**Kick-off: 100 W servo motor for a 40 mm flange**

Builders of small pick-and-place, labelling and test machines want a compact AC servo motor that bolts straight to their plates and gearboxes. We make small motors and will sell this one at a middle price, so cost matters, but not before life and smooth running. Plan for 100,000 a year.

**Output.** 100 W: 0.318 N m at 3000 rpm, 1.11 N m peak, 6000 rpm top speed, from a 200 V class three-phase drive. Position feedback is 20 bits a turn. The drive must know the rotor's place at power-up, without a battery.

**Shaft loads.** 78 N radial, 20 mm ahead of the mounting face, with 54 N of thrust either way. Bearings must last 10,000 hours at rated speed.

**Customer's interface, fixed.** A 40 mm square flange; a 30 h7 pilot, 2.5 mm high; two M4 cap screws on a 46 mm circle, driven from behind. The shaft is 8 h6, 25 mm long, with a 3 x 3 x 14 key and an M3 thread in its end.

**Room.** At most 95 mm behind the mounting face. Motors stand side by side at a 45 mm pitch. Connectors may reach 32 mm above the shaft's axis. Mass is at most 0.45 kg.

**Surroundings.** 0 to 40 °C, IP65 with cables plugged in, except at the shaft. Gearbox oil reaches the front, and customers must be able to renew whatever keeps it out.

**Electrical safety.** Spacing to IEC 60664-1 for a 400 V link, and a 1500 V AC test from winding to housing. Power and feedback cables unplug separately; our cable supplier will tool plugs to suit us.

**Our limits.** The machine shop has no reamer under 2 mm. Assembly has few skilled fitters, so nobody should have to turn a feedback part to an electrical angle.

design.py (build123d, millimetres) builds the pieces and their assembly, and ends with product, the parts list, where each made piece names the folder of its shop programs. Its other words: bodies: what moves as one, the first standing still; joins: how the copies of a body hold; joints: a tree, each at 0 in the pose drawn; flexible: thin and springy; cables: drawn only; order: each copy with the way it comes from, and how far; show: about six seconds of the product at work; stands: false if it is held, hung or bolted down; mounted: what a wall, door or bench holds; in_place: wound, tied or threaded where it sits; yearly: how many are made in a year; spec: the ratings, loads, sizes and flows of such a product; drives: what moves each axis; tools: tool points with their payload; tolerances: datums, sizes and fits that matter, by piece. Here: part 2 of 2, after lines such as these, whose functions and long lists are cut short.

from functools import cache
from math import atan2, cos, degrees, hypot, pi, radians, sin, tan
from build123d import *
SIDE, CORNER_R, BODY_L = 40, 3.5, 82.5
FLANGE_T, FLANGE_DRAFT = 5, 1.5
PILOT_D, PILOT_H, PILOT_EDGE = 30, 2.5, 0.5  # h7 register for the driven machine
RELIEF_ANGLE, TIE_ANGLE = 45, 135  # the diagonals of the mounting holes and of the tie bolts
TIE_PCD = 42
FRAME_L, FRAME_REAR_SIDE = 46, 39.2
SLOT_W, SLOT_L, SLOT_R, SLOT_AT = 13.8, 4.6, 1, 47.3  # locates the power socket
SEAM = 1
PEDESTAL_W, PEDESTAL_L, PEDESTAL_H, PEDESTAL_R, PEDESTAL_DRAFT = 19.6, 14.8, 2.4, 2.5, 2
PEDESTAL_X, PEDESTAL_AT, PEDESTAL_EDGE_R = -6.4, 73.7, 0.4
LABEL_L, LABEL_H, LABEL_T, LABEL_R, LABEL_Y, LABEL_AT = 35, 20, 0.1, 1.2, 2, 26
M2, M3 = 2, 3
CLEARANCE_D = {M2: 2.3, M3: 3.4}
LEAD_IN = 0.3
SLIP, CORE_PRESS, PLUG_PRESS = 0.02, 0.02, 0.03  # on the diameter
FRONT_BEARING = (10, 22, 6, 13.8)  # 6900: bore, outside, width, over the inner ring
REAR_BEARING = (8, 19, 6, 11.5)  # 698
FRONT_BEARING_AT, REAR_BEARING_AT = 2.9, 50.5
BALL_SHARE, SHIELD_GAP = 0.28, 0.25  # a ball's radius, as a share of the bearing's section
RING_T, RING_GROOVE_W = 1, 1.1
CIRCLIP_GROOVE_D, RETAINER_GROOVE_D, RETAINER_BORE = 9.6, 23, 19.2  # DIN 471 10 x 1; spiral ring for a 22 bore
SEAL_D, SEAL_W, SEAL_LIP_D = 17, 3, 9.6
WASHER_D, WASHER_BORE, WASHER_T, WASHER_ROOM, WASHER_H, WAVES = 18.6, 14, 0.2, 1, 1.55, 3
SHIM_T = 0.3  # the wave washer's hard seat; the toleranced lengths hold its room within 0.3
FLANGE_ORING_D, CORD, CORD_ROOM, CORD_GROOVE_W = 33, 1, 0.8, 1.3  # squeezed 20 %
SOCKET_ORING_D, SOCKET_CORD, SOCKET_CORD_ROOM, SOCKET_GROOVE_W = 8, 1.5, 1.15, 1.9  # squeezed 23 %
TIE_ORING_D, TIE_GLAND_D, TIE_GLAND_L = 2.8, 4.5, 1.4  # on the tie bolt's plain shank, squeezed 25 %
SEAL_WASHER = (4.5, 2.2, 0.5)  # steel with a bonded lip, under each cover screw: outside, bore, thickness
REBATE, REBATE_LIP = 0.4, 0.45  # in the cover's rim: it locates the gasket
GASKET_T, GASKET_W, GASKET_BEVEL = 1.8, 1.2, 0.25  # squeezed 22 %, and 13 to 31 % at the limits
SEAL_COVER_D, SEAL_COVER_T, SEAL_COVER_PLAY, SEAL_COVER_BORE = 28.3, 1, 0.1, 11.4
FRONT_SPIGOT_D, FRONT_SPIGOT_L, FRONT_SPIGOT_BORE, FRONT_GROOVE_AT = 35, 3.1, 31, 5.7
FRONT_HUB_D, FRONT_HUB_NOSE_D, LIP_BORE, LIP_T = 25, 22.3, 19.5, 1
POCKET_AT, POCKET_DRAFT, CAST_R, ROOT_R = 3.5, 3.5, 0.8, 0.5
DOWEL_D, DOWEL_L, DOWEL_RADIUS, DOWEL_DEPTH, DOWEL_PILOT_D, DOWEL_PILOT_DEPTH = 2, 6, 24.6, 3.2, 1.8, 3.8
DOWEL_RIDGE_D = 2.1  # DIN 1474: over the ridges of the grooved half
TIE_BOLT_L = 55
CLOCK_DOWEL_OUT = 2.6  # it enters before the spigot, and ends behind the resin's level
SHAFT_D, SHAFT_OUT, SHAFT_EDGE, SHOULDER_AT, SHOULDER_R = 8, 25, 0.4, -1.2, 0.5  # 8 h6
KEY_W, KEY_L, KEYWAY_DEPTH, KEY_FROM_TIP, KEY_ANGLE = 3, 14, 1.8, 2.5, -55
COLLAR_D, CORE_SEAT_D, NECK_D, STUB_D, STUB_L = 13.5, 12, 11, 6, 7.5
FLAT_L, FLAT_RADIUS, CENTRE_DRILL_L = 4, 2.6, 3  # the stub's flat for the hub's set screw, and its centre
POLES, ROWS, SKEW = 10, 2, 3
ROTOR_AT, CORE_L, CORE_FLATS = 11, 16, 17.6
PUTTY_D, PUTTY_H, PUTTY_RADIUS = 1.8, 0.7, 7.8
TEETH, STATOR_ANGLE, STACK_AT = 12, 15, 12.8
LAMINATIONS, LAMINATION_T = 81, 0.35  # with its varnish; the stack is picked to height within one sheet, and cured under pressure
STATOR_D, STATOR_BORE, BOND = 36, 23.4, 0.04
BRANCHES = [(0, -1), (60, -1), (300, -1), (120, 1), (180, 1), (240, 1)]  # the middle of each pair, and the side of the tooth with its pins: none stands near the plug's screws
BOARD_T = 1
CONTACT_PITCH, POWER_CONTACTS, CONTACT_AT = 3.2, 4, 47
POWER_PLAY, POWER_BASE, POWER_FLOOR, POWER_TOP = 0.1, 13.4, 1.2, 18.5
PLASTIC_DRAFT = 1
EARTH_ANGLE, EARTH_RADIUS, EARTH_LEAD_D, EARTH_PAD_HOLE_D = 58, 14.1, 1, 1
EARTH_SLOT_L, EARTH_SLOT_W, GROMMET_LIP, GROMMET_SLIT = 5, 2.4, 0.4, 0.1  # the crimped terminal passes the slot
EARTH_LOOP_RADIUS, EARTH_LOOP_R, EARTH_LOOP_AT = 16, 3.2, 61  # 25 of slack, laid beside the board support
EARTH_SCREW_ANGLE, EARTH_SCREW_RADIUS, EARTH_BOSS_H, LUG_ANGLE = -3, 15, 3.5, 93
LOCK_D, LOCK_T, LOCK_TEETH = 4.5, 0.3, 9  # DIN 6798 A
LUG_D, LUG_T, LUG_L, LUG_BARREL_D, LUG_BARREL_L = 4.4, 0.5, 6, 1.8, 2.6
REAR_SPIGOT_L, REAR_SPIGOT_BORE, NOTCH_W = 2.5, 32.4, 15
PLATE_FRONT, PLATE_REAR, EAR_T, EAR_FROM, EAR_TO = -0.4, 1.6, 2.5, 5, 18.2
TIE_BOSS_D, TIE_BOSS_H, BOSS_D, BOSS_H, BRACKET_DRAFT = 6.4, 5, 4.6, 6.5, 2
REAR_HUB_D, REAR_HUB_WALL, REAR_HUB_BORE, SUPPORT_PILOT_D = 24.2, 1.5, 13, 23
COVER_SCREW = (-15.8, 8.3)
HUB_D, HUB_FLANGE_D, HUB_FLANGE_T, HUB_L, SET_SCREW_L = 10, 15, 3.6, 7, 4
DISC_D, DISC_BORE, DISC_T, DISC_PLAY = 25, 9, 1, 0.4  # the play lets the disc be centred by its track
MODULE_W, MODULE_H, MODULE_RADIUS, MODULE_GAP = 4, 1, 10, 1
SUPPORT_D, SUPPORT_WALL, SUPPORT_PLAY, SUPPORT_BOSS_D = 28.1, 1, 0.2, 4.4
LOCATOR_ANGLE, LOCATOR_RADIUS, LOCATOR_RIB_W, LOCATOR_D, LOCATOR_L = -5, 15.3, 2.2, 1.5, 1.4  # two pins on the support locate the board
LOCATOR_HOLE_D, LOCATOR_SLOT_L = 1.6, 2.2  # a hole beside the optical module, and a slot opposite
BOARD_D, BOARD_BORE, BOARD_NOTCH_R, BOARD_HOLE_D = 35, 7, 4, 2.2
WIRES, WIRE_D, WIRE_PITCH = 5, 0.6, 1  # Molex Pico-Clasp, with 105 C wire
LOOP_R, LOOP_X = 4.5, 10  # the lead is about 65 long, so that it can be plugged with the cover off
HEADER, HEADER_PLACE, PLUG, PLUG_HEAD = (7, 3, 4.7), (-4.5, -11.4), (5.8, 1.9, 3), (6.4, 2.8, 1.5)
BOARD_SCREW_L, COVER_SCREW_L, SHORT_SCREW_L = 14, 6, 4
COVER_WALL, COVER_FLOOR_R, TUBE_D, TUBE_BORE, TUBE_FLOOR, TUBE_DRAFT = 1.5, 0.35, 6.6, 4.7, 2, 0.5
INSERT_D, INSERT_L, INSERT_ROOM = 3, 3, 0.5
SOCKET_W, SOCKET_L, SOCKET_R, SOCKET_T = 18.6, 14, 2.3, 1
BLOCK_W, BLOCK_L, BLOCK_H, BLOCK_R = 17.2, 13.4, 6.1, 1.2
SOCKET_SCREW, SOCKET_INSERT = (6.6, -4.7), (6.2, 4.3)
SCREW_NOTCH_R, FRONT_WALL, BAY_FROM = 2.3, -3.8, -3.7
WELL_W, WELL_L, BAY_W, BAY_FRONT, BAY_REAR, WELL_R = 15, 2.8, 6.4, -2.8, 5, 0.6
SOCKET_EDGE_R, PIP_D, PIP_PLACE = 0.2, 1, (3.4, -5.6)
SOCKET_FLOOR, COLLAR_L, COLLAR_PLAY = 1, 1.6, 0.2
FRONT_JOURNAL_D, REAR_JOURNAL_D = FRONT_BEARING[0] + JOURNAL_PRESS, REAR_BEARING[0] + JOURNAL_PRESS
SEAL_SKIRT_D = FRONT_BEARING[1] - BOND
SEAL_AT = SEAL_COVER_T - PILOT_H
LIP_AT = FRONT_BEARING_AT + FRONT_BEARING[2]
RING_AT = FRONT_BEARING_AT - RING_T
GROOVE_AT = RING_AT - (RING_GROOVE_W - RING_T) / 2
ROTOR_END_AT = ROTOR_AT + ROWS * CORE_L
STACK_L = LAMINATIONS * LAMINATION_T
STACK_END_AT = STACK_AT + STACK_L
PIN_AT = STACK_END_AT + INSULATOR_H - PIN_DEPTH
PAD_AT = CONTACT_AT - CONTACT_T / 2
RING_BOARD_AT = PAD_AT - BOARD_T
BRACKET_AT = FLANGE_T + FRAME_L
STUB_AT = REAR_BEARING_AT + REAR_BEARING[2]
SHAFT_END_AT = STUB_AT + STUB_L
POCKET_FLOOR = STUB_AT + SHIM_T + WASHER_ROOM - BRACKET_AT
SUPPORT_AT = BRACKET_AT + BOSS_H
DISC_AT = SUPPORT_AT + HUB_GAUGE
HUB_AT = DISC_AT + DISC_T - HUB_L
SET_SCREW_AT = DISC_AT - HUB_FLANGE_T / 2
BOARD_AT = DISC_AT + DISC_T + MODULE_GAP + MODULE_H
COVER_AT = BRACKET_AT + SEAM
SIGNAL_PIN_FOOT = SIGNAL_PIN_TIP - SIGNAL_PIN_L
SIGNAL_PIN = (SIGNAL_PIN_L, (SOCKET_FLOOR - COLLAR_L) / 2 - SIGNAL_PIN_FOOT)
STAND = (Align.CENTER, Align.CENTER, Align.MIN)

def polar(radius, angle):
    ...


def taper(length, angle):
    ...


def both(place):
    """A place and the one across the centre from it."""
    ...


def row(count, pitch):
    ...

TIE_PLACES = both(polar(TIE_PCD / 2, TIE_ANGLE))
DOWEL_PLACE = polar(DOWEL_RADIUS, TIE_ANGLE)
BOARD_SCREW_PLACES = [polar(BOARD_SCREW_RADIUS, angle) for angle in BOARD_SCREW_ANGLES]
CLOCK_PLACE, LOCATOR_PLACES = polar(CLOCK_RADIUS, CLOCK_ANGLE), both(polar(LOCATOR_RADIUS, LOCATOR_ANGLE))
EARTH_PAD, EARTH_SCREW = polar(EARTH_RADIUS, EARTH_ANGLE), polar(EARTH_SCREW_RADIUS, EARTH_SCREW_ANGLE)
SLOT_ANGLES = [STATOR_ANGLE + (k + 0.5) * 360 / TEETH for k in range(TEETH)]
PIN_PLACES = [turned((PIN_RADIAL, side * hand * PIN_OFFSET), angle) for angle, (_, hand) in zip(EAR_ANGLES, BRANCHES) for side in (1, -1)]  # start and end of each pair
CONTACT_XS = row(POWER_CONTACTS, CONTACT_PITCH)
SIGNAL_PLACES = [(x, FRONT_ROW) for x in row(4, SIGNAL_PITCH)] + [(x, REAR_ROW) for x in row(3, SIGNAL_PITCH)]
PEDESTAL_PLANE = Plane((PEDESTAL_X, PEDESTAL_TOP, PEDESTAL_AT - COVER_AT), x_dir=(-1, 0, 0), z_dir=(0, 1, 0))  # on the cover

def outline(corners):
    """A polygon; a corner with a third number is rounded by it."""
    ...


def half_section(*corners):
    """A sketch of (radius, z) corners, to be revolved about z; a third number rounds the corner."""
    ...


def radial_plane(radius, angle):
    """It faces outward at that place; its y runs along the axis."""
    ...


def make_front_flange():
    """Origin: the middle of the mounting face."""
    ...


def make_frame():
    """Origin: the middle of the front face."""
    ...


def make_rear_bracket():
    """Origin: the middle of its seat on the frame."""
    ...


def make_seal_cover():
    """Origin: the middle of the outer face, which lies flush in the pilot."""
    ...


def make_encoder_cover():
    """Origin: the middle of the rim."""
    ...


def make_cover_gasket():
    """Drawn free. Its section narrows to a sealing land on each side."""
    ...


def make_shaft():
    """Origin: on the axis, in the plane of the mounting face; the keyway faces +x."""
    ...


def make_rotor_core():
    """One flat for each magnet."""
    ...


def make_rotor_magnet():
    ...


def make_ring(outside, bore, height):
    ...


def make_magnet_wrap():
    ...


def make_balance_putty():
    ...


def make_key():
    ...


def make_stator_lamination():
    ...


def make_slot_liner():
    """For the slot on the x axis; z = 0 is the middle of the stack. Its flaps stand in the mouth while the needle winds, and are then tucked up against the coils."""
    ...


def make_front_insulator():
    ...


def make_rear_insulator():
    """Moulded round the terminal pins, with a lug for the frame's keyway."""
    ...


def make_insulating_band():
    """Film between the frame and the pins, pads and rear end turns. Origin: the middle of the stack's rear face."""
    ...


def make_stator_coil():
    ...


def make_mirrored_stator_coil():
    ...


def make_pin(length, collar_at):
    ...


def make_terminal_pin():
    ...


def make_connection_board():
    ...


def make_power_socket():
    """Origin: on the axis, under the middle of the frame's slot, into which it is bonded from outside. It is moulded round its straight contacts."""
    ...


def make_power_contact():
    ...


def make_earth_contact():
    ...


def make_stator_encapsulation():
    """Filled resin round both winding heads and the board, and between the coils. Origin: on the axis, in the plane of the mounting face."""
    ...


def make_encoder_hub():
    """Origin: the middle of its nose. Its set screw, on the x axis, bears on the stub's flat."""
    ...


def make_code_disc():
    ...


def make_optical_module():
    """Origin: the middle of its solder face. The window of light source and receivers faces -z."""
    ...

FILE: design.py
def make_board_support():
    """A cup round the disc. Origin: the middle of its underside."""
    height, outside = BOARD_AT - SUPPORT_AT, SUPPORT_D / 2
    lean, bore = taper(height, PLASTIC_DRAFT / 2), (SUPPORT_PILOT_D + SUPPORT_PLAY) / 2
    with BuildPart() as part:
        revolve(half_section((bore, 0), (outside - lean, 0), (outside, height), (outside - SUPPORT_WALL + lean, height), (outside - SUPPORT_WALL, SUPPORT_WALL, ROOT_R),
                             (bore + taper(SUPPORT_WALL, PLASTIC_DRAFT), SUPPORT_WALL)))
        with Locations(*BOARD_SCREW_PLACES):
            Cone(SUPPORT_BOSS_D / 2 - lean, SUPPORT_BOSS_D / 2, height, align=STAND)
            Cone(CLEARANCE_D[M2] / 2 - lean, CLEARANCE_D[M2] / 2, height, align=STAND, mode=Mode.SUBTRACT)
        # two ribs, with the pins that locate the board
        with BuildSketch(Plane.XY.offset(height)):
            with PolarLocations(LOCATOR_RADIUS, 2, LOCATOR_ANGLE):
                Circle(LOCATOR_RIB_W / 2)
                Rectangle(LOCATOR_RADIUS - outside + SUPPORT_WALL / 2, LOCATOR_RIB_W, align=(Align.MAX, Align.CENTER))
        extrude(amount=-height, taper=PLASTIC_DRAFT / 2)
        with Locations(*((*place, height) for place in LOCATOR_PLACES)):
            Cylinder(LOCATOR_D / 2, LOCATOR_L, align=STAND)
        chamfer(part.edges().group_by(Axis.Z)[-1], LEAD_IN)
    return part.part


def make_encoder_board():
    with BuildPart() as part:
        with BuildSketch():
            Circle(BOARD_D / 2)
            Circle(BOARD_BORE / 2, mode=Mode.SUBTRACT)
            with Locations(*both(COVER_SCREW)):
                Circle(BOARD_NOTCH_R, mode=Mode.SUBTRACT)
            with Locations(*BOARD_SCREW_PLACES):
                Circle(BOARD_HOLE_D / 2, mode=Mode.SUBTRACT)
            with Locations(LOCATOR_PLACES[0]):
                Circle(LOCATOR_HOLE_D / 2, mode=Mode.SUBTRACT)
            with Locations(LOCATOR_PLACES[1]):
                SlotOverall(LOCATOR_SLOT_L, LOCATOR_HOLE_D, rotation=LOCATOR_ANGLE, mode=Mode.SUBTRACT)
        extrude(amount=BOARD_T)
    return part.part


def make_encoder_header():
    """Molex Pico-Clasp 501331-0507."""
    with BuildPart() as part:
        Box(*HEADER, align=STAND)
        with Locations((0, 0, HEADER[2] - PLUG[2])):
            Box(*PLUG, align=STAND, mode=Mode.SUBTRACT)
    return part.part


def make_encoder_plug():
    """Molex Pico-Clasp 501330-0500. Origin: the middle of the header's mouth."""
    with BuildPart() as part:
        Box(PLUG[0] + PLUG_PRESS, *PLUG[1:], align=(Align.CENTER, Align.CENTER, Align.MAX))
        Box(*PLUG_HEAD, align=STAND)
    return part.part


def block_section(z):
    lean = taper(z - SOCKET_T, PLASTIC_DRAFT)
    x, y = BLOCK_W / 2 - lean, BLOCK_L / 2 - lean
    notch_x, notch_y = SOCKET_SCREW[0] - SCREW_NOTCH_R - lean, -SOCKET_SCREW[1] - SCREW_NOTCH_R - lean
    bay_x, bay_y, small = BAY_FROM - lean, FRONT_WALL + lean, BLOCK_R / 2
    corners = [(-x, -y, BLOCK_R), (bay_x, -y, BLOCK_R), (bay_x, bay_y, small), (notch_x, bay_y, small), (notch_x, -notch_y, small),
               (x, -notch_y, small), (x, y, BLOCK_R), (-notch_x, y, small), (-notch_x, notch_y, BLOCK_R), (-x, notch_y, small)]
    with BuildSketch(Plane.XY.offset(z)) as sketch:
        add(outline(corners))
    return sketch.sketch


def well_section(z):
    lean = taper(BLOCK_H - z, PLASTIC_DRAFT)
    with BuildSketch(Plane.XY.offset(z)) as sketch:
        Rectangle(WELL_W - 2 * lean, WELL_L - 2 * lean)
        with Locations((0, (BAY_FRONT + BAY_REAR) / 2)):
            Rectangle(BAY_W - 2 * lean, BAY_REAR - BAY_FRONT - 2 * lean)
        fillet(sketch.vertices(), WELL_R)
    return sketch.sketch


def make_encoder_socket():
    """Origin: the middle of its seat on the pedestal."""
    collar = SOCKET_ORING_D / 2
    with BuildPart() as part:
        with BuildSketch():
            RectangleRounded(SOCKET_W, SOCKET_L, SOCKET_R)
        extrude(amount=SOCKET_T, taper=PEDESTAL_DRAFT)
        fillet(part.edges().group_by(Axis.Z)[-1], SOCKET_EDGE_R)
        with Locations((*PIP_PLACE, SOCKET_T)):
            Sphere(PIP_D / 2)
        # the block, cut back for the two screws and along its front
        loft([block_section(SOCKET_T), block_section(BLOCK_H)], ruled=True)
        # the well, shaped so that the plug goes in one way
        loft([well_section(SOCKET_FLOOR), well_section(BLOCK_H)], ruled=True, mode=Mode.SUBTRACT)
        # pilot inside the O-ring; the contacts are moulded into it
        revolve(half_section((0, 0), (collar, 0), (collar - taper(COLLAR_L, PLASTIC_DRAFT), -COLLAR_L), (0, -COLLAR_L)))
        add(encoder_contacts(), mode=Mode.SUBTRACT)
        with Locations(*both(SOCKET_SCREW)):
            Hole(CLEARANCE_D[M2] / 2)
        with Locations((0, 0, BLOCK_H)):
            with Locations(*both(SOCKET_INSERT)):
                Hole(INSERT_D / 2, BLOCK_H - SOCKET_FLOOR)
    return part.part


def make_encoder_contact():
    return make_pin(*SIGNAL_PIN)


def encoder_contacts():
    """As they stand in the encoder socket."""
    pin = make_encoder_contact()
    return [Pos(*place, SIGNAL_PIN_FOOT) * pin for place in SIGNAL_PLACES]


# Standard parts


def ball_track(bore, outside, width, play=0):
    """The room that a bearing's balls sweep; balls and cage are drawn as this ring"""
    with BuildPart() as part:
        with Locations((0, 0, width / 2)):
            Torus((bore + outside) / 4, BALL_SHARE * (outside - bore) / 2 + play)
    return part.part


def make_inner_ring(bore, outside, width, shoulder):
    with BuildPart() as part:
        add(make_ring(shoulder, bore, width))
        chamfer(part.edges().filter_by(GeomType.CIRCLE).sort_by(SortBy.RADIUS)[:2], LEAD_IN)
        add(ball_track(bore, outside, width, SLIP), mode=Mode.SUBTRACT)
    return part.part


def make_outer_ring(bore, outside, width, shoulder):
    """With the balls and the two sunken shields."""
    inside, land, r, edge = shoulder / 2 + SHIELD_GAP, outside / 2 - (shoulder - bore) / 2, outside / 2, LEAD_IN
    with BuildPart() as part:
        revolve(half_section((inside, edge), (land, edge), (land, 0), (r - edge, 0), (r, edge), (r, width - edge), (r - edge, width), (land, width), (land, width - edge), (inside, width - edge)))
        add(ball_track(bore, outside, width))
    return part.part


def make_circlip():
    """DIN 471 10 x 1."""
    bore, back, lug, gap, eye = CIRCLIP_GROOVE_D / 2, 1.8, 3.3, 0.8, 1.5
    with BuildPart() as part:
        with BuildSketch():
            with Locations((-back / 4, 0)):
                Circle(bore + back * 3 / 4)
            with Locations((bore + lug / 2 - 0.5, 0)):
                RectangleRounded(lug + 1, 2 * lug - gap, 1.2)
            Circle(bore, mode=Mode.SUBTRACT)
            Rectangle(2 * (bore + lug), gap, align=(Align.MIN, Align.CENTER), mode=Mode.SUBTRACT)
            with Locations(*((bore + lug / 2, y) for y in row(2, lug))):
                Circle(eye / 2, mode=Mode.SUBTRACT)
        extrude(amount=RING_T)
    return part.part


def make_retaining_ring():
    # Its two flat turns are drawn as one split ring
    with BuildPart() as part:
        add(make_ring(RETAINER_GROOVE_D, RETAINER_BORE, RING_T))
        Box(RETAINER_GROOVE_D, 2 * RING_T, 2 * RING_T, align=(Align.MIN, Align.CENTER, Align.CENTER), mode=Mode.SUBTRACT)
    return part.part


def make_oil_seal():
    """Its lip faces the driven machine's oil, and is drawn free."""
    outside, lip, web = SEAL_D / 2, SEAL_LIP_D / 2, SEAL_W * 0.3
    with BuildPart() as part:
        revolve(half_section((outside - web, 0), (outside, 0), (outside, SEAL_W - LEAD_IN), (outside - LEAD_IN, SEAL_W), (lip + web, SEAL_W), (lip, 1.5 * web),
                             (lip + web / 2, web / 2), (lip + 1.5 * web, web / 2), (lip + 1.5 * web, SEAL_W - web), (outside - web, SEAL_W - web)))
    return part.part


def make_wave_washer():
    """Drawn free. At 38 N/mm it presses with 21 N in its room."""
    steps, swing = 8 * WAVES, (WASHER_H - WASHER_T) / 2
    with BuildPart() as part:
        with BuildLine(mode=Mode.PRIVATE) as rims:
            for d in (WASHER_BORE, WASHER_D):
                Spline(*((*polar(d / 2, 360 * k / steps), swing * cos(2 * pi * WAVES * k / steps) - WASHER_T / 2) for k in range(steps)), periodic=True)
        add(Solid.extrude(Face.make_surface_from_curves(*rims.edges()), (0, 0, WASHER_T)))
    return part.part


def make_o_ring(bore, cord):
    with BuildPart() as part:
        Torus((bore + cord) / 2, cord / 2)
    return part.part


def make_dowel():
    """DIN 1474. Origin: the grooved end, which is driven in first; the plain half locates."""
    edge = DOWEL_D / 10
    with BuildPart() as part:
        Cylinder(DOWEL_D / 2, DOWEL_L, align=STAND)
        chamfer(part.edges().filter_by(GeomType.CIRCLE), edge)
        # the ridges of its three grooves are drawn as one cone
        with Locations((0, 0, edge)):
            Cone(DOWEL_D / 2, DOWEL_RIDGE_D / 2, DOWEL_L / 2 - edge, align=STAND)
    return part.part


def make_screw(d, length, head_d, head_h, crown, key=None):
    """Origin: under the head. crown: how far the head's edge is rounded; key: the hexagon socket, or a cross recess without."""
    with BuildPart() as part:
        Cylinder(head_d / 2, head_h, align=STAND)
        fillet(part.edges().sort_by(Axis.Z)[-1], crown)
        Cylinder(d / 2, length, align=(Align.CENTER, Align.CENTER, Align.MAX))
        chamfer(part.edges().sort_by(Axis.Z)[0], 0.12 * d)
        with BuildSketch(Plane.XY.offset(head_h)):
            if key:
                RegularPolygon(key / 2, 6, major_radius=False)
            else:
                Rectangle(d, d / 4)
                Rectangle(d / 4, d)
        extrude(amount=-0.55 * head_h, mode=Mode.SUBTRACT)
    return part.part


def make_pan_screw(length):
    """ISO 7045 M2."""
    return make_screw(M2, length, 4, 1.6, 0.85)


def make_set_screw():
    """ISO 4026 M2. Origin: the middle of its socket end."""
    with BuildPart() as part:
        Cylinder(M2 / 2, SET_SCREW_L, align=(Align.CENTER, Align.CENTER, Align.MAX))
        chamfer(part.edges().sort_by(Axis.Z)[0], 0.12 * M2)
        with BuildSketch():
            RegularPolygon(0.9 / 2, 6, major_radius=False)
        extrude(amount=-1.5, mode=Mode.SUBTRACT)
    return part.part


def make_insert():
    # Its knurl is left off
    with BuildPart() as part:
        Cylinder(INSERT_D / 2, INSERT_L, align=(Align.CENTER, Align.CENTER, Align.MAX))
        Hole(M2 / 2)
    return part.part


def make_earth_terminal():
    """A ring terminal; its barrel points along +x."""
    with BuildPart() as part:
        with BuildSketch():
            Circle(LUG_D / 2)
            Rectangle(LUG_L - LUG_BARREL_L / 2, LUG_BARREL_D * 0.8, align=(Align.MIN, Align.CENTER))
            Circle(BOARD_HOLE_D / 2, mode=Mode.SUBTRACT)
        extrude(amount=LUG_T)
        with BuildSketch(Plane.YZ.offset(LUG_L)):
            with Locations((0, LUG_BARREL_D / 2)):
                Circle(LUG_BARREL_D / 2)
                Circle(EARTH_LEAD_D / 2, mode=Mode.SUBTRACT)
        extrude(amount=-LUG_BARREL_L)
    return part.part


def make_lock_washer():
    with BuildPart() as part:
        add(make_ring(LOCK_D, BOARD_HOLE_D, LOCK_T))
        with PolarLocations(LOCK_D / 2, LOCK_TEETH):
            Box(LOCK_D / 4, LOCK_T, LOCK_T, align=STAND, mode=Mode.SUBTRACT)
    return part.part


def make_grommet():
    """Origin: as for the bracket, whose plate it grips. It is slit, to go over the lead."""
    with BuildPart() as part:
        for z, height, lip in ((PLATE_FRONT, -GROMMET_LIP, GROMMET_LIP), (PLATE_FRONT, PLATE_REAR - PLATE_FRONT, 0), (PLATE_REAR, GROMMET_LIP, GROMMET_LIP)):
            with BuildSketch(Plane.XY.offset(z)):
                SlotOverall(EARTH_SLOT_L + 2 * lip, EARTH_SLOT_W + 2 * lip, rotation=90)
            extrude(amount=height)
        Hole(EARTH_LEAD_D * 0.6)
        Box(EARTH_SLOT_W, GROMMET_SLIT, EARTH_SLOT_L, align=(Align.MIN, Align.CENTER, Align.CENTER), mode=Mode.SUBTRACT)
    return part.part


def make_rating_label():
    with BuildPart() as part:
        with BuildSketch():
            RectangleRounded(LABEL_L, LABEL_H, LABEL_R)
        extrude(amount=LABEL_T)
    return part.part


# Places in the product: the motor lies on the floor, with its shaft toward -y
MOTOR = Plane((0, 0, SIDE / 2), x_dir=(-1, 0, 0), z_dir=(0, 1, 0)).location
SOCKET = MOTOR * Pos(0, 0, COVER_AT) * PEDESTAL_PLANE.location
FRAME_DRAFT = degrees(atan2((SIDE - FRAME_REAR_SIDE) / 2, FRAME_L))
LUG_AT, PLUG_AT = BRACKET_AT + EARTH_BOSS_H + LOCK_T, BOARD_AT + BOARD_T + HEADER[2]


def at(station, place=(0, 0), angle=0):
    return MOTOR * Location((*place, station), angle)


def point(station, place=(0, 0)):
    return [round(v, 3) for v in at(station, place).position]


if __name__ == "__main__":
    lamination, liner, terminal_pin, dowel = make_stator_lamination(), make_slot_liner(), make_terminal_pin(), make_dowel()
    coil, mirrored_coil, power_contact = make_stator_coil(), make_mirrored_stator_coil(), make_power_contact()
    core, magnet, putty = make_rotor_core(), make_rotor_magnet(), make_balance_putty()
    signal_pin, insert = make_encoder_contact(), make_insert()
    tie_bolt = make_screw(M3, TIE_BOLT_L, 5.5, 3, 0.3, key=2.5)
    board_screw, cover_screw, short_screw = make_pan_screw(BOARD_SCREW_L), make_pan_screw(COVER_SCREW_L), make_pan_screw(SHORT_SCREW_L)
    label_place = Pos(SIDE / 2, FLANGE_T, SIDE / 2 + LABEL_Y) * Rot(0, 0, FRAME_DRAFT) * Pos(0, LABEL_AT - FLANGE_T) * Plane.YZ.location
    assembly = Compound(children=[
        at(FLANGE_T) * make_frame(),  # Frame-1
        at(0) * make_front_flange(),  # Front flange-1
        at(FLANGE_T - DOWEL_DEPTH, DOWEL_PLACE) * dowel,  # Dowel-1
        at(FRONT_GROOVE_AT + CORD_GROOVE_W / 2) * make_o_ring(FLANGE_ORING_D, CORD),  # Flange O-ring-1
        at(-PILOT_H) * make_seal_cover(),  # Seal cover-1
        at(SEAL_AT) * make_oil_seal(),  # Oil seal-1
        at(RING_AT) * make_retaining_ring(),  # Bearing retaining ring-1
        at(FRONT_BEARING_AT) * make_outer_ring(*FRONT_BEARING),  # Front bearing outer ring-1
        at(FRONT_BEARING_AT) * make_inner_ring(*FRONT_BEARING),  # Front bearing inner ring-1
        at(0, angle=KEY_ANGLE) * make_shaft(),  # Shaft-1
        at(KEY_FROM_TIP + KEY_L / 2 - SHAFT_OUT, polar(SHAFT_D / 2 - KEYWAY_DEPTH, KEY_ANGLE), KEY_ANGLE) * make_key(),  # Key-1
        at(RING_AT) * make_circlip(),  # Shaft circlip-1
        *[at(ROTOR_AT + k * CORE_L, angle=k * SKEW) * core for k in range(ROWS)],  # Rotor core
        *[at(ROTOR_AT + k * CORE_L, angle=k * SKEW + pole * 360 / POLES) * magnet for k in range(ROWS) for pole in range(POLES)],  # Rotor magnet
        at(ROTOR_AT) * make_magnet_wrap(),  # Rotor wrap-1
        at(ROTOR_AT, polar(PUTTY_RADIUS, KEY_ANGLE + 180)) * Rot(180, 0, 0) * putty,  # Balance putty-1
        at(ROTOR_END_AT, polar(PUTTY_RADIUS, KEY_ANGLE)) * putty,  # Balance putty-2
        *[at(STACK_AT + k * LAMINATION_T, angle=STATOR_ANGLE) * lamination for k in range(LAMINATIONS)],  # Stator lamination
        *[at(STACK_AT + STACK_L / 2, angle=angle) * liner for angle in SLOT_ANGLES],  # Slot liner
        at(STACK_AT, angle=STATOR_ANGLE) * Rot(180, 0, 0) * make_front_insulator(),  # Front insulator-1
        at(STACK_END_AT) * make_rear_insulator(),  # Rear insulator-1
        *[at(STACK_AT + STACK_L / 2, angle=angle) * coil for angle, hand in BRANCHES if hand < 0],  # Stator coil
        *[at(STACK_AT + STACK_L / 2, angle=angle) * mirrored_coil for angle, hand in BRANCHES if hand > 0],  # Mirrored stator coil
        *[at(PIN_AT, place) * terminal_pin for place in PIN_PLACES],  # Terminal pin
        at(STACK_END_AT) * make_insulating_band(),  # Insulating band-1
        at(RING_BOARD_AT) * make_connection_board(),  # Connection board-1
        at(SLOT_AT) * make_power_socket(),  # Power socket-1
        *[at(CONTACT_AT, (x, POWER_BASE)) * power_contact for x in CONTACT_XS[:-1]],  # Power contact
        at(CONTACT_AT, (CONTACT_XS[-1], POWER_BASE)) * make_earth_contact(),  # Earth contact-1
        at(0) * make_stator_encapsulation(),  # Stator encapsulation-1
        at(REAR_BEARING_AT) * make_outer_ring(*REAR_BEARING),  # Rear bearing outer ring-1
        at(REAR_BEARING_AT) * make_inner_ring(*REAR_BEARING),  # Rear bearing inner ring-1
        at(STUB_AT + WASHER_ROOM / 2) * make_wave_washer(),  # Wave washer-1
        at(STUB_AT + WASHER_ROOM) * make_ring(WASHER_D, WASHER_BORE, SHIM_T),  # Shim-1
        *[at(BRACKET_AT - TIE_GLAND_L / 2, place) * make_o_ring(TIE_ORING_D, CORD) for place in TIE_PLACES],  # Tie bolt O-ring
        at(BRACKET_AT) * make_rear_bracket(),  # Rear bracket-1
        at(BRACKET_AT - CLOCK_DOWEL_OUT + DOWEL_L, CLOCK_PLACE) * Rot(180, 0, 0) * dowel,  # Dowel-2
        *[at(BRACKET_AT + TIE_BOSS_H, place) * tie_bolt for place in TIE_PLACES],  # Tie bolt, thread lock
        at(BRACKET_AT, EARTH_PAD, EARTH_ANGLE) * make_grommet(),  # Grommet-1
        at(LUG_AT - LOCK_T, EARTH_SCREW) * make_lock_washer(),  # Toothed lock washer-1
        at(LUG_AT, EARTH_SCREW, LUG_ANGLE) * make_earth_terminal(),  # Earth terminal-1
        at(LUG_AT + LUG_T, EARTH_SCREW) * short_screw,  # Earth screw-1
        at(HUB_AT, angle=KEY_ANGLE) * make_encoder_hub(),  # Encoder hub-1
        at(DISC_AT) * make_code_disc(),  # Encoder disc-1
        at(SET_SCREW_AT) * radial_plane(FLAT_RADIUS + SET_SCREW_L, KEY_ANGLE).location * make_set_screw(),  # Hub screw, thread lock-1
        at(SUPPORT_AT) * make_board_support(),  # Board support-1
        at(BOARD_AT) * make_encoder_board(),  # Encoder board-1
        at(BOARD_AT, (MODULE_RADIUS, 0)) * make_optical_module(),  # Optical module-1
        at(BOARD_AT + BOARD_T, HEADER_PLACE) * make_encoder_header(),  # Encoder header-1
        at(PLUG_AT, HEADER_PLACE) * make_encoder_plug(),  # Encoder plug-1
        *[at(BOARD_AT + BOARD_T, place) * board_screw for place in BOARD_SCREW_PLACES],  # Board screw, thread lock

        at(BRACKET_AT + (SEAM + REBATE - GASKET_T) / 2) * make_cover_gasket(),  # Cover gasket-1
        at(COVER_AT) * make_encoder_cover(),  # Encoder cover-1
        *[at(SUPPORT_AT + TUBE_FLOOR, place) * make_ring(*SEAL_WASHER) for place in both(COVER_SCREW)],  # Sealing washer
        *[at(SUPPORT_AT + TUBE_FLOOR + SEAL_WASHER[2], place) * cover_screw for place in both(COVER_SCREW)],  # Cover screw, thread lock
        *[SOCKET * Pos(*place) * insert for place in both(SOCKET_SCREW)],  # Insert
        *[SOCKET * Pos(*place, BLOCK_H) * insert for place in both(SOCKET_INSERT)],  # Insert
        SOCKET * Pos(0, 0, -SOCKET_CORD_ROOM / 2) * make_o_ring(SOCKET_ORING_D, SOCKET_CORD),  # Socket O-ring-1
        SOCKET * make_encoder_socket(),  # Encoder socket-1
        *[SOCKET * Pos(*place, SIGNAL_PIN_FOOT) * signal_pin for place in SIGNAL_PLACES],  # Encoder contact
        *[SOCKET * Pos(*place, SOCKET_T) * short_screw for place in both(SOCKET_SCREW)],  # Socket screw, thread lock
        label_place * make_rating_label(),  # Rating label-1
    ])


def copies(name, count, first=1):
    return [f"{name}-{k}" for k in range(first, first + count)]


def step(names, way, travel):
    return {"put": [names] if isinstance(names, str) else names, "from": way, "travel": travel}


def outward(angle):
    x, y = polar(1, angle)
    return [-x, 0, y]


def signal_wire(k, place):
    """From the plug's wire k, through a flat loop behind the board, up to the tail of a socket contact."""
    (x, y), side, r, plug_end = HEADER_PLACE, row(WIRES, WIRE_PITCH)[k], LOOP_R, PLUG_AT + PLUG_HEAD[2]
    out, back = y + 2 * r - side, y + 4 * r + side
    loop = [(x + side, y + r, 90), (x + r, out, 0), (LOOP_X, out, 0), (LOOP_X + r + side, y + 3 * r, 90), (LOOP_X, back, 180), (PEDESTAL_X + r, back, 180), (PEDESTAL_X + side, y + 5 * r, 90)]
    return [["stator", point(plug_end, (x + side, y)), REAR], *(["stator", point(plug_end + r, (u, v)), outward(heading)] for u, v, heading in loop),
            ["stator", list((SOCKET * Pos(*place, SIGNAL_PIN_FOOT)).position), UP]]


def earth_lead():
    """From the connection board through the grommet, in a hairpin beside the board support, to the ring terminal."""
    bend, lug_end = degrees(EARTH_LOOP_R / EARTH_LOOP_RADIUS), [a + b for a, b in zip(EARTH_SCREW, polar(LUG_L, LUG_ANGLE))]
    loop = lambda station, bends: point(station, polar(EARTH_LOOP_RADIUS, EARTH_ANGLE - bends * bend))
    way = [(point(PAD_AT, EARTH_PAD), REAR), (point(BRACKET_AT + PLATE_REAR + GROMMET_LIP, EARTH_PAD), REAR), (loop(EARTH_LOOP_AT - 1, 0), REAR), (loop(EARTH_LOOP_AT, 0), REAR),
           (loop(EARTH_LOOP_AT + EARTH_LOOP_R, 1), outward(EARTH_ANGLE - bend - 90)), (loop(EARTH_LOOP_AT, 2), FRONT), (loop(LUG_AT + LUG_BARREL_D / 2 + EARTH_LOOP_R, 2), FRONT),
           (point(LUG_AT + LUG_BARREL_D / 2, lug_end), outward(LUG_ANGLE + 180))]
    return [["stator", place, heading] for place, heading in way]


FRONT, REAR, UP, DOWN, RIGHT = [0, -1, 0], [0, 1, 0], [0, 0, 1], [0, 0, -1], [1, 0, 0]
STACK, LINERS = copies("Stator lamination", LAMINATIONS), copies("Slot liner", TEETH)
COILS = copies("Stator coil", len(BRANCHES) // 2) + copies("Mirrored stator coil", len(BRANCHES) // 2)
PINS, SIGNAL_PINS = copies("Terminal pin", len(PIN_PLACES)), copies("Encoder contact", len(SIGNAL_PLACES))
CONTACTS = [*copies("Power contact", POWER_CONTACTS - 1), "Earth contact-1"]
COIL_WIRE = {"bought": "enamelled copper wire 0.16 grade 2, two coils of 134 turns, 17 ohm, 200 V class", "material": "copper", "finish": "copper", "grams": 3.7}
LOCATING_BEARING = {"bought": "BEARING 6900 ZZ C3", "material": "steel", "finish": "steel"}  # C3 leaves clearance on the k5 journal, which the oil seal warms
CORES, MAGNETS = copies("Rotor core", ROWS), copies("Rotor magnet", ROWS * POLES)
SIGNALS = [("red", SIGNAL_PLACES[0]), ("black", SIGNAL_PLACES[1]), ("green", SIGNAL_PLACES[5]), ("blue", SIGNAL_PLACES[2]), ("white", SIGNAL_PLACES[3])]

product = {
    "name": "AC servo motor, 100 W, 40 mm flange",
    "yearly": 100000,
    "pieces": {
        "Frame": {"folder": "frame", "material": "aluminium A380", "finish": "black paint"},
        "Front flange": {"folder": "front_flange", "material": "aluminium A380", "finish": "aluminium"},
        "Rear bracket": {"folder": "rear_bracket", "material": "aluminium A380", "finish": "aluminium"},
        "Seal cover": {"folder": "seal_cover", "material": "aluminium 6061-T6", "finish": "black anodised"},
        "Encoder cover": {"folder": "encoder_cover", "material": "PBT-GF30 V0", "finish": "black plastic"},
        "Cover gasket": {"folder": "cover_gasket", "material": "rubber NBR", "finish": "black rubber"},
        "Shaft": {"folder": "shaft", "material": "steel C45", "finish": "steel"},
        "Rotor core": {"folder": "rotor_core", "material": "sintered steel", "finish": "steel"},
        "Stator lamination": {"folder": "stator_lamination", "material": "electrical steel M270-35A", "finish": "steel"},
        "Front insulator": {"folder": "front_insulator", "material": "PBT-GF30 V0", "finish": "black plastic"},
        "Rear insulator": {"folder": "rear_insulator", "material": "PBT-GF30 V0", "finish": "black plastic"},
        "Terminal pin": {"folder": "terminal_pin", "material": "brass C260", "finish": "tin"},
        "Connection board": {"folder": "connection_board", "material": "FR4", "finish": "green plastic"},
        "Power socket": {"folder": "power_socket", "material": "PBT-GF30 V0", "finish": "black plastic"},
        "Power contact": {"folder": "power_contact", "material": "brass C260", "finish": "gold"},
        "Earth contact": {"folder": "earth_contact", "material": "brass C260", "finish": "gold"},
        "Encoder hub": {"folder": "encoder_hub", "material": "aluminium 6061-T6", "finish": "aluminium"},
        "Board support": {"folder": "board_support", "material": "PBT-GF30 V0", "finish": "black plastic"},
        "Encoder board": {"folder": "encoder_board", "material": "FR4", "finish": "green plastic"},
        "Encoder socket": {"folder": "encoder_socket", "material": "PBT-GF30 V0", "finish": "black plastic"},
        "Encoder contact": {"folder": "encoder_contact", "material": "brass C260", "finish": "gold"},
        "Slot liner": {"bought": "polyester slot insulation film 0.15, cut and creased as it goes in", "material": "PET", "finish": "white plastic"},
        "Stator coil": COIL_WIRE,
        "Mirrored stator coil": COIL_WIRE,
        "Insulating band": {"bought": "self-adhesive polyester insulating film 0.15, die-cut", "material": "PET", "finish": "#d9b63c plastic", "flexible": True},
        "Stator encapsulation": {"bought": "filled epoxy casting resin, class F", "material": "resin", "finish": "#e8e2d0 plastic", "grams": 8},
        "Rotor magnet": {"bought": "NdFeB segment magnet N42SH, nickel plated", "material": "NdFeB", "finish": "nickel", "grams": 1.76},
        "Rotor wrap": {"bought": "resin-impregnated glass banding tape 0.1", "material": "glass fibre", "finish": "#c9b67c plastic", "grams": 0.4},
        "Balance putty": {"bought": "epoxy balancing putty", "material": "resin", "finish": "blue plastic", "grams": 0.01},
        "Front bearing outer ring": LOCATING_BEARING,
        "Front bearing inner ring": LOCATING_BEARING,
        "Rear bearing outer ring": {"bought": "BEARING 698"},
        "Rear bearing inner ring": {"bought": "BEARING 698"},
        "Bearing retaining ring": {"bought": "spiral retaining ring for a 22 bore", "material": "spring steel", "finish": "steel", "flexible": True},
        "Shaft circlip": {"bought": "circlip DIN 471 10 x 1", "material": "spring steel", "finish": "blackened steel", "flexible": True},
        "Wave washer": {"bought": "bearing preload wave washer 18.6 x 14 x 0.2, 1.55 high, 21 N at 1.0", "material": "spring steel", "finish": "blackened steel", "flexible": True},
        "Shim": {"bought": "shim ring 18.6 x 14 x 0.3", "material": "spring steel", "finish": "steel"},
        "Oil seal": {"bought": "radial shaft seal 10 x 17 x 3 NBR", "material": "rubber NBR", "finish": "black rubber", "grams": 1},
        "Flange O-ring": {"bought": "ORING 33x1"},
        "Socket O-ring": {"bought": "ORING 8x1.5"},
        "Tie bolt O-ring": {"bought": "ORING 2.8x1"},
        "Sealing washer": {"bought": "bonded sealing washer 2.2 x 4.5 x 0.5, steel with an NBR lip", "material": "steel", "finish": "zinc steel"},
        "Key": {"bought": "parallel key DIN 6885 A 3 x 3 x 14", "material": "steel C45", "finish": "steel"},
        "Dowel": {"bought": "grooved dowel pin DIN 1474 2 x 6", "material": "steel", "finish": "steel"},
        "Tie bolt, thread lock": {"bought": "ISO4762 M3x55", "finish": "zinc steel"},
        "Hub screw, thread lock": {"bought": "ISO4026 M2x4"},
        "Board screw, thread lock": {"bought": "ISO7045 M2x14"},
        "Cover screw, thread lock": {"bought": "ISO7045 M2x6"},
        "Socket screw, thread lock": {"bought": "ISO7045 M2x4", "finish": "blackened steel"},
        "Earth screw": {"bought": "ISO7045 M2x4"},
        "Insert": {"bought": "INSERT M2x3", "finish": "nickel"},
        "Earth terminal": {"bought": "ring terminal M2 for 0.3 mm2", "material": "copper", "finish": "tin"},
        "Toothed lock washer": {"bought": "toothed lock washer DIN 6798 A 2.2", "material": "spring steel", "finish": "zinc steel"},
        "Grommet": {"bought": "slit silicone grommet for a 5 x 2.4 slot", "material": "silicone", "finish": "black rubber"},
        "Encoder disc": {"bought": "reflective glass code disc 25 x 9 x 1, 512 lines and a serial code track", "material": "glass", "finish": "chrome", "grams": 1.1},
        "Optical module": {"bought": "reflective optical encoder sensor made to order for two tracks, sine, cosine and code over SPI, 3.3 V 20 mA, 115 C, QFN 4 x 4", "material": "epoxy", "finish": "black plastic", "grams": 0.05},
        "Encoder header": {"bought": "Molex Pico-Clasp 501331-0507 header, 1 A, 105 C", "material": "PA6", "finish": "white plastic", "grams": 0.15},
        "Encoder plug": {"bought": "Molex Pico-Clasp 501330-0500 keyed plug, 1 A, 105 C", "material": "PA6", "finish": "white plastic", "grams": 0.1},
        "Rating label": {"bought": "self-adhesive polyester label 35 x 20", "material": "PET", "finish": "white plastic"},
    },
    "bodies": {
        "stator": ["Frame-1"],
        "rotor": ["Shaft-1", "Key-1", "Shaft circlip-1", *CORES, *MAGNETS, "Rotor wrap-1", *copies("Balance putty", 2),
                  "Front bearing inner ring-1", "Rear bearing inner ring-1", "Encoder hub-1", "Encoder disc-1", "Hub screw, thread lock-1"],
    },
    "joins": [
        *([a, b, "glue"] for a, b in zip(STACK, STACK[1:])),  # the strip carries bonding varnish
        *([name, "Frame-1", "glue"] for name in STACK),
        *([name, "Stator encapsulation-1", "glue"] for name in ("Frame-1", "Front insulator-1", "Rear insulator-1", "Insulating band-1", "Power socket-1", *COILS, *LINERS)),
        ["Insulating band-1", "Rear insulator-1", "glue"],
        ["Power socket-1", "Frame-1", "glue"],  # the bond also seals the slot
        *(["Rear insulator-1", name, "overmould"] for name in PINS),
        *([name, COILS[k // 2], "solder"] for k, name in enumerate(PINS)),
        *([name, "Connection board-1", "solder"] for name in PINS + CONTACTS),
        *(["Power socket-1", name, "overmould"] for name in CONTACTS),
        *([name, "Shaft-1", "press"] for name in (*CORES, "Key-1", "Front bearing inner ring-1", "Rear bearing inner ring-1")),
        *([name, CORES[k // POLES], "glue"] for k, name in enumerate(MAGNETS)),
        *([name, "Rotor wrap-1", "glue"] for name in MAGNETS),
        *([name, core_name, "glue"] for name, core_name in zip(copies("Balance putty", 2), CORES)),
        ["Dowel-1", "Front flange-1", "press"],  # both dowels hold by the ridges of their grooves
        ["Dowel-2", "Rear bracket-1", "press"],
        ["Front bearing outer ring-1", "Front flange-1", "glue"],  # in retaining compound, against the lip: it neither creeps nor shifts under thrust
        ["Seal cover-1", "Front flange-1", "glue"],  # a slip fit in oil-proof retaining compound of medium strength, which seals the seat and leaves the pilot at its size
        ["Oil seal-1", "Seal cover-1", "press"],
        ["Encoder disc-1", "Encoder hub-1", "glue"],  # in an elastic adhesive
        ["Optical module-1", "Encoder board-1", "solder"],
        ["Encoder header-1", "Encoder board-1", "solder"],
        ["Encoder plug-1", "Encoder header-1", "press"],  # a friction lock, which a hand pulls apart
        # The inserts are set hot, and hold by their knurls
        *([name, "Encoder cover-1", "press"] for name in copies("Insert", 2)),
        *([name, "Encoder socket-1", "press"] for name in copies("Insert", 2, 3)),
        *(["Encoder socket-1", name, "overmould"] for name in SIGNAL_PINS),
        ["Rating label-1", "Frame-1", "glue"],
    ],
    "joints": [{"name": "shaft", "type": "hinge", "on": "stator", "moves": "rotor", "at": point(0), "axis": FRONT}],
    "drives": [{"joint": "shaft", "by": ["Stator encapsulation-1", "Rotor wrap-1"], "rated": 0.318, "peak": 1.11, "speed": 36000, "brake": False}],
    "tools": [{"on": "Shaft-1", "at": point(-20), "payload_kg": 7.95}],
    # Supply. The drive is a cabinet unit and is left out, with its fuses, overcurrent trip, dynamic brake and safe torque-off input; there is no brake, fan or stop button here.
    # Motor: three phases of the 200 V class, 0.84 A rated and 2.9 A peak: power contacts U, V, W, connection board, terminal pins, six pairs of coils in star, 8.5 ohm a phase.
    # The order U, V, W turns the shaft forward: anticlockwise, seen from the load.
    # Earth: leading earth contact, connection board, green and yellow lead, ring terminal under its own screw on the rear bracket.
    # Encoder: 5 V, 0.15 A from the drive: socket contacts, red and black wires, plug, encoder board; its regulator gives 3.3 V to the optical module and the chips.
    # Position: RS-485 pair, blue and white wires. Shield: green wire, to the board's earthed mounting hole.
    "cables": [
        {"d": EARTH_LEAD_D, "finish": "#7fb51e plastic", "through": earth_lead()},
        *({"d": WIRE_D, "finish": f"{colour} plastic", "through": signal_wire(k, place)} for k, (colour, place) in enumerate(reversed(SIGNALS))),
    ],
    "order": [
        {"group": "power socket", "steps": [{"put": CONTACTS}, step("Power socket-1", UP, 10)]},
        {"group": "pinned insulator", "steps": [{"put": PINS}, step("Rear insulator-1", FRONT, 10)]},
        {"group": "wound stator", "steps": [
            {"put": STACK[:1]}, *(step(name, REAR, 5) for name in STACK[1:]),
            step(LINERS, REAR, 35), step("Front insulator-1", FRONT, 10), step("@pinned insulator", REAR, 10),
            *({"put": [name], "in_place": "wound"} for name in (*COILS, "Insulating band-1"))]},
        {"group": "magnet rotor", "steps": [
            {"put": ["Shaft-1"]}, *(step(name, REAR, 55) for name in CORES),
            *(step(name, outward(k // POLES * SKEW + k * 360 / POLES), 10) for k, name in enumerate(MAGNETS)),
            {"put": ["Rotor wrap-1"], "in_place": "wound"}, step("Balance putty-1", FRONT, 10), step("Balance putty-2", REAR, 10),
            step(["Rear bearing inner ring-1", "Rear bearing outer ring-1"], REAR, 20)]},
        {"group": "flange with rotor", "steps": [
            {"put": ["Front flange-1"]}, step("Dowel-1", REAR, 10), step("Flange O-ring-1", REAR, 10),
            step(["Front bearing inner ring-1", "Front bearing outer ring-1"], FRONT, 15), step("Bearing retaining ring-1", FRONT, 10),
            step("@magnet rotor", REAR, 40), step("Shaft circlip-1", FRONT, 30)]},
        {"group": "bracket", "steps": [{"put": ["Rear bracket-1"]}, step("Shim-1", FRONT, 15), step("Wave washer-1", FRONT, 15), step("Dowel-2", FRONT, 10)]},
        {"group": "sensor board", "steps": [{"put": ["Encoder board-1"]}, step("Optical module-1", FRONT, 10), step("Encoder header-1", REAR, 10)]},
        {"group": "socket", "steps": [{"put": SIGNAL_PINS}, step("Encoder socket-1", UP, 12), step(copies("Insert", 2, 3), UP, 10), step("Socket O-ring-1", DOWN, 10)]},
        {"group": "cover", "steps": [{"put": ["Encoder cover-1"]}, step(copies("Insert", 2), UP, 10), step("@socket", UP, 10), step(copies("Socket screw, thread lock", 2), UP, 12)]},
        {"group": "seal", "steps": [{"put": ["Seal cover-1"]}, step("Oil seal-1", REAR, 10)]},
        {"put": ["Frame-1"]},
        step("@wound stator", REAR, 50),  # bonded against the shoulder, its lug in the keyway; the bond shuts the plug's screw holes from inside
        step("Connection board-1", REAR, 15),  # with its earth lead, terminal already crimped on; it drops on to the wire wraps
        step("@power socket", UP, 12),  # the board is then lifted against the tails and soldered, so the stack's length doesn't move the socket
        # Poured from the rear under vacuum, round a stepped mandrel whose foot shuts the front register; two screws hold a blank over the socket and keep the threads clean
        {"put": ["Stator encapsulation-1"], "in_place": "poured"},
        step("@flange with rotor", FRONT, 65),
        step(copies("Tie bolt O-ring", 2), REAR, 10),
        step("@bracket", REAR, 20),  # the earth terminal goes through its slot first
        step(copies("Tie bolt, thread lock", 2), REAR, 60),
        step("Grommet-1", REAR, 10),
        step("Toothed lock washer-1", REAR, 10),
        step("Earth terminal-1", REAR, 10),
        step("Earth screw-1", REAR, 10),
        step("Encoder hub-1", REAR, 15),  # held by its flange against the gauge, which sets the optical gap
        step("Hub screw, thread lock-1", outward(KEY_ANGLE), 20),
        step("Board support-1", REAR, 15),
        step("Encoder disc-1", REAR, 10),  # centred by its track within 0.005 while the shaft turns, and cured by light; it may stand at any angle
        step("@sensor board", REAR, 10),
        step(copies("Board screw, thread lock", 3), REAR, 18),  # then the angle to the poles and the remaining eccentricity are measured, and stored on the board
        step("Cover gasket-1", REAR, 30),
        step("Encoder plug-1", REAR, 10),  # on the cover's lead, with the cover held open beside it
        step("@cover", REAR, 30),
        step(copies("Sealing washer", 2), REAR, 28),
        step(copies("Cover screw, thread lock", 2), REAR, 32),  # 0.15 N m
        step("@seal", FRONT, 30),
        step("Key-1", outward(KEY_ANGLE), 10),
        step("Rating label-1", RIGHT, 10),
    ],
    "show": [
        {"move": {"shaft": 90}, "seconds": 0.6}, {"move": {"shaft": 180}, "seconds": 0.6}, {"move": {"shaft": 270}, "seconds": 0.6},
        {"move": {"shaft": 1440}, "seconds": 2.4, "steady": True}, {"move": {"shaft": 0}, "seconds": 2},
    ],
    "tolerances": {
        "Front flange": {"general": "ISO 2768-mK", "datums": [[PILOT_D / 2 + 2, 0, 0], [PILOT_D / 2, 0, -PILOT_EDGE]], "features": [
            {"at": [PILOT_D / 2, 0, -PILOT_EDGE], "size": "h7", "ra": 1.6},
            {"at": [FRONT_BEARING[1] / 2, 0, LIP_AT - 1], "size": "H7", "position": 0.02, "ra": 0.8},
            {"at": [(FRONT_SPIGOT_D - SLIP) / 2, 0, (FLANGE_T + FRONT_GROOVE_AT) / 2], "size": "h7", "position": 0.03},
            {"at": [(LIP_BORE + FRONT_BEARING[1]) / 4, 0, LIP_AT], "place": 0.02}, {"at": [(RETAINER_GROOVE_D + FRONT_BEARING[1]) / 4, 0, GROOVE_AT], "place": 0.02},
            {"at": [(SIDE + FRONT_SPIGOT_D) / 4, 0, FLANGE_T], "place": 0.04}]},
        "Frame": {"general": "ISO 2768-mK", "datums": [[*polar(TIE_PCD / 2, TIE_ANGLE - 15), 0], [FRONT_SPIGOT_D / 2, 0, FRONT_SPIGOT_L]], "features": [
            {"at": [FRONT_SPIGOT_D / 2, 0, FRONT_SPIGOT_L], "size": "H7"}, {"at": [STATOR_D / 2, 0, FRAME_L / 2], "size": "H7", "position": 0.02},
            {"at": [*polar(TIE_PCD / 2, TIE_ANGLE - 15), FRAME_L], "place": 0.05}, {"at": [(FRONT_SPIGOT_D + STATOR_D) / 4, 0, STACK_AT - FLANGE_T], "place": 0.05}]},
        "Rear bracket": {"general": "ISO 2768-mK", "datums": [[*polar(TIE_PCD / 2 - 2.3, TIE_ANGLE), 0], [(STATOR_D - SLIP) / 2, 0, -REAR_SPIGOT_L / 2]], "features": [
            {"at": [(STATOR_D - SLIP) / 2, 0, -REAR_SPIGOT_L / 2], "size": "h7"}, {"at": [REAR_BEARING[1] / 2, 0, POCKET_FLOOR / 2], "size": "H7", "position": 0.02, "ra": 0.8},
            {"at": [SUPPORT_PILOT_D / 2, 0, BOSS_H + 1], "size": "h8", "position": 0.04}, {"at": [(REAR_HUB_BORE + REAR_BEARING[1]) / 4, 0, POCKET_FLOOR], "place": 0.03},
            {"at": [COVER_SCREW[0] + M2 * 0.75, COVER_SCREW[1], BOSS_H], "place": 0.03}]},
        "Shaft": {"general": "ISO 2768-mK", "datums": [[(FRONT_BEARING[0] + COLLAR_D) / 4, 0, LIP_AT], [FRONT_JOURNAL_D / 2, 0, LIP_AT - 3]], "features": [
            {"at": [0, SHAFT_D / 2, -SHAFT_OUT / 2], "size": "h6", "position": 0.02, "ra": 0.8}, {"at": [FRONT_JOURNAL_D / 2, 0, LIP_AT - 3], "size": "js5", "ra": 0.4},
            {"at": [REAR_JOURNAL_D / 2, 0, STUB_AT - 3], "size": "js5", "position": 0.01, "ra": 0.4}, {"at": [0, (STUB_D - SLIP) / 2, SHAFT_END_AT - 2], "size": "js6", "position": 0.01},
            {"at": [(CORE_SEAT_D + CORE_PRESS) / 2, 0, ROTOR_AT + CORE_L], "size": "js5"},
            {"at": [(CIRCLIP_GROOVE_D + FRONT_JOURNAL_D) / 4, 0, GROOVE_AT], "place": 0.03}, {"at": [(REAR_JOURNAL_D + NECK_D) / 4, 0, REAR_BEARING_AT], "place": 0.05}]},
        "Encoder hub": {"general": "ISO 2768-mK", "datums": [[HUB_D / 2, 0, HUB_L - DISC_T], [0, STUB_D / 2, HUB_L / 2]], "features": [{"at": [0, STUB_D / 2, HUB_L / 2], "size": "H7"}]},
        "Board support": {"datums": [[0, -(SUPPORT_D - SUPPORT_WALL) / 2, 0], [0, -(SUPPORT_PILOT_D + SUPPORT_PLAY) / 2, SUPPORT_WALL / 2]], "features": [
            {"at": [0, -(SUPPORT_D - SUPPORT_WALL) / 2, BOARD_AT - SUPPORT_AT], "place": 0.07}]},
        "Encoder cover": {"datums": [[COVER_SCREW[0] + TUBE_BORE / 2, COVER_SCREW[1], SUPPORT_AT - COVER_AT]], "features": [{"at": [0, 1 - SIDE / 2, REBATE], "place": 0.07}]},
        "Cover gasket": {"datums": [[0, 1 - SIDE / 2, 0]], "features": [{"at": [0, 1 - SIDE / 2, GASKET_T], "place": 0.07}]},
        "Rotor core": {"datums": [[PUTTY_RADIUS, 0, 0], [CORE_SEAT_D / 2, 0, CORE_L / 2]], "features": [{"at": [CORE_SEAT_D / 2, 0, CORE_L / 2], "size": "JS6"}]},
        "Seal cover": {"general": "ISO 2768-mK", "datums": [[SEAL_COVER_D / 2 - 1, 0, SEAL_COVER_T], [SEAL_D / 2, 0, SEAL_W]], "features": [
            {"at": [SEAL_SKIRT_D / 2, 0, SEAL_W], "size": "js7", "position": 0.02}, {"at": [SEAL_D / 2, 0, SEAL_W], "size": "H8"}]},
    },
    "stands": False,
    "mounted": ["Front flange-1"],
    "spec": {  # IP65 holds with both plugs fitted, and not at the shaft; 3000 rpm is rated, 6000 the top speed
        "size": [SIDE, BODY_L + SHAFT_OUT, SIDE + PEDESTAL_H + BLOCK_H], "grams": 400, "volts": 200, "watts": 100, "ip": 65, "rpm": 6000, "celsius": [0, 40],
        "mates": [["Front flange-1", "PCD 46"], ["Shaft-1", "M3"]],
        "loads": [{"on": "Shaft-1", "newtons": 78, "way": DOWN, "at": point(-20)}, {"on": "Shaft-1", "newtons": 54, "way": REAR, "at": point(-SHAFT_OUT)}],
    },
}
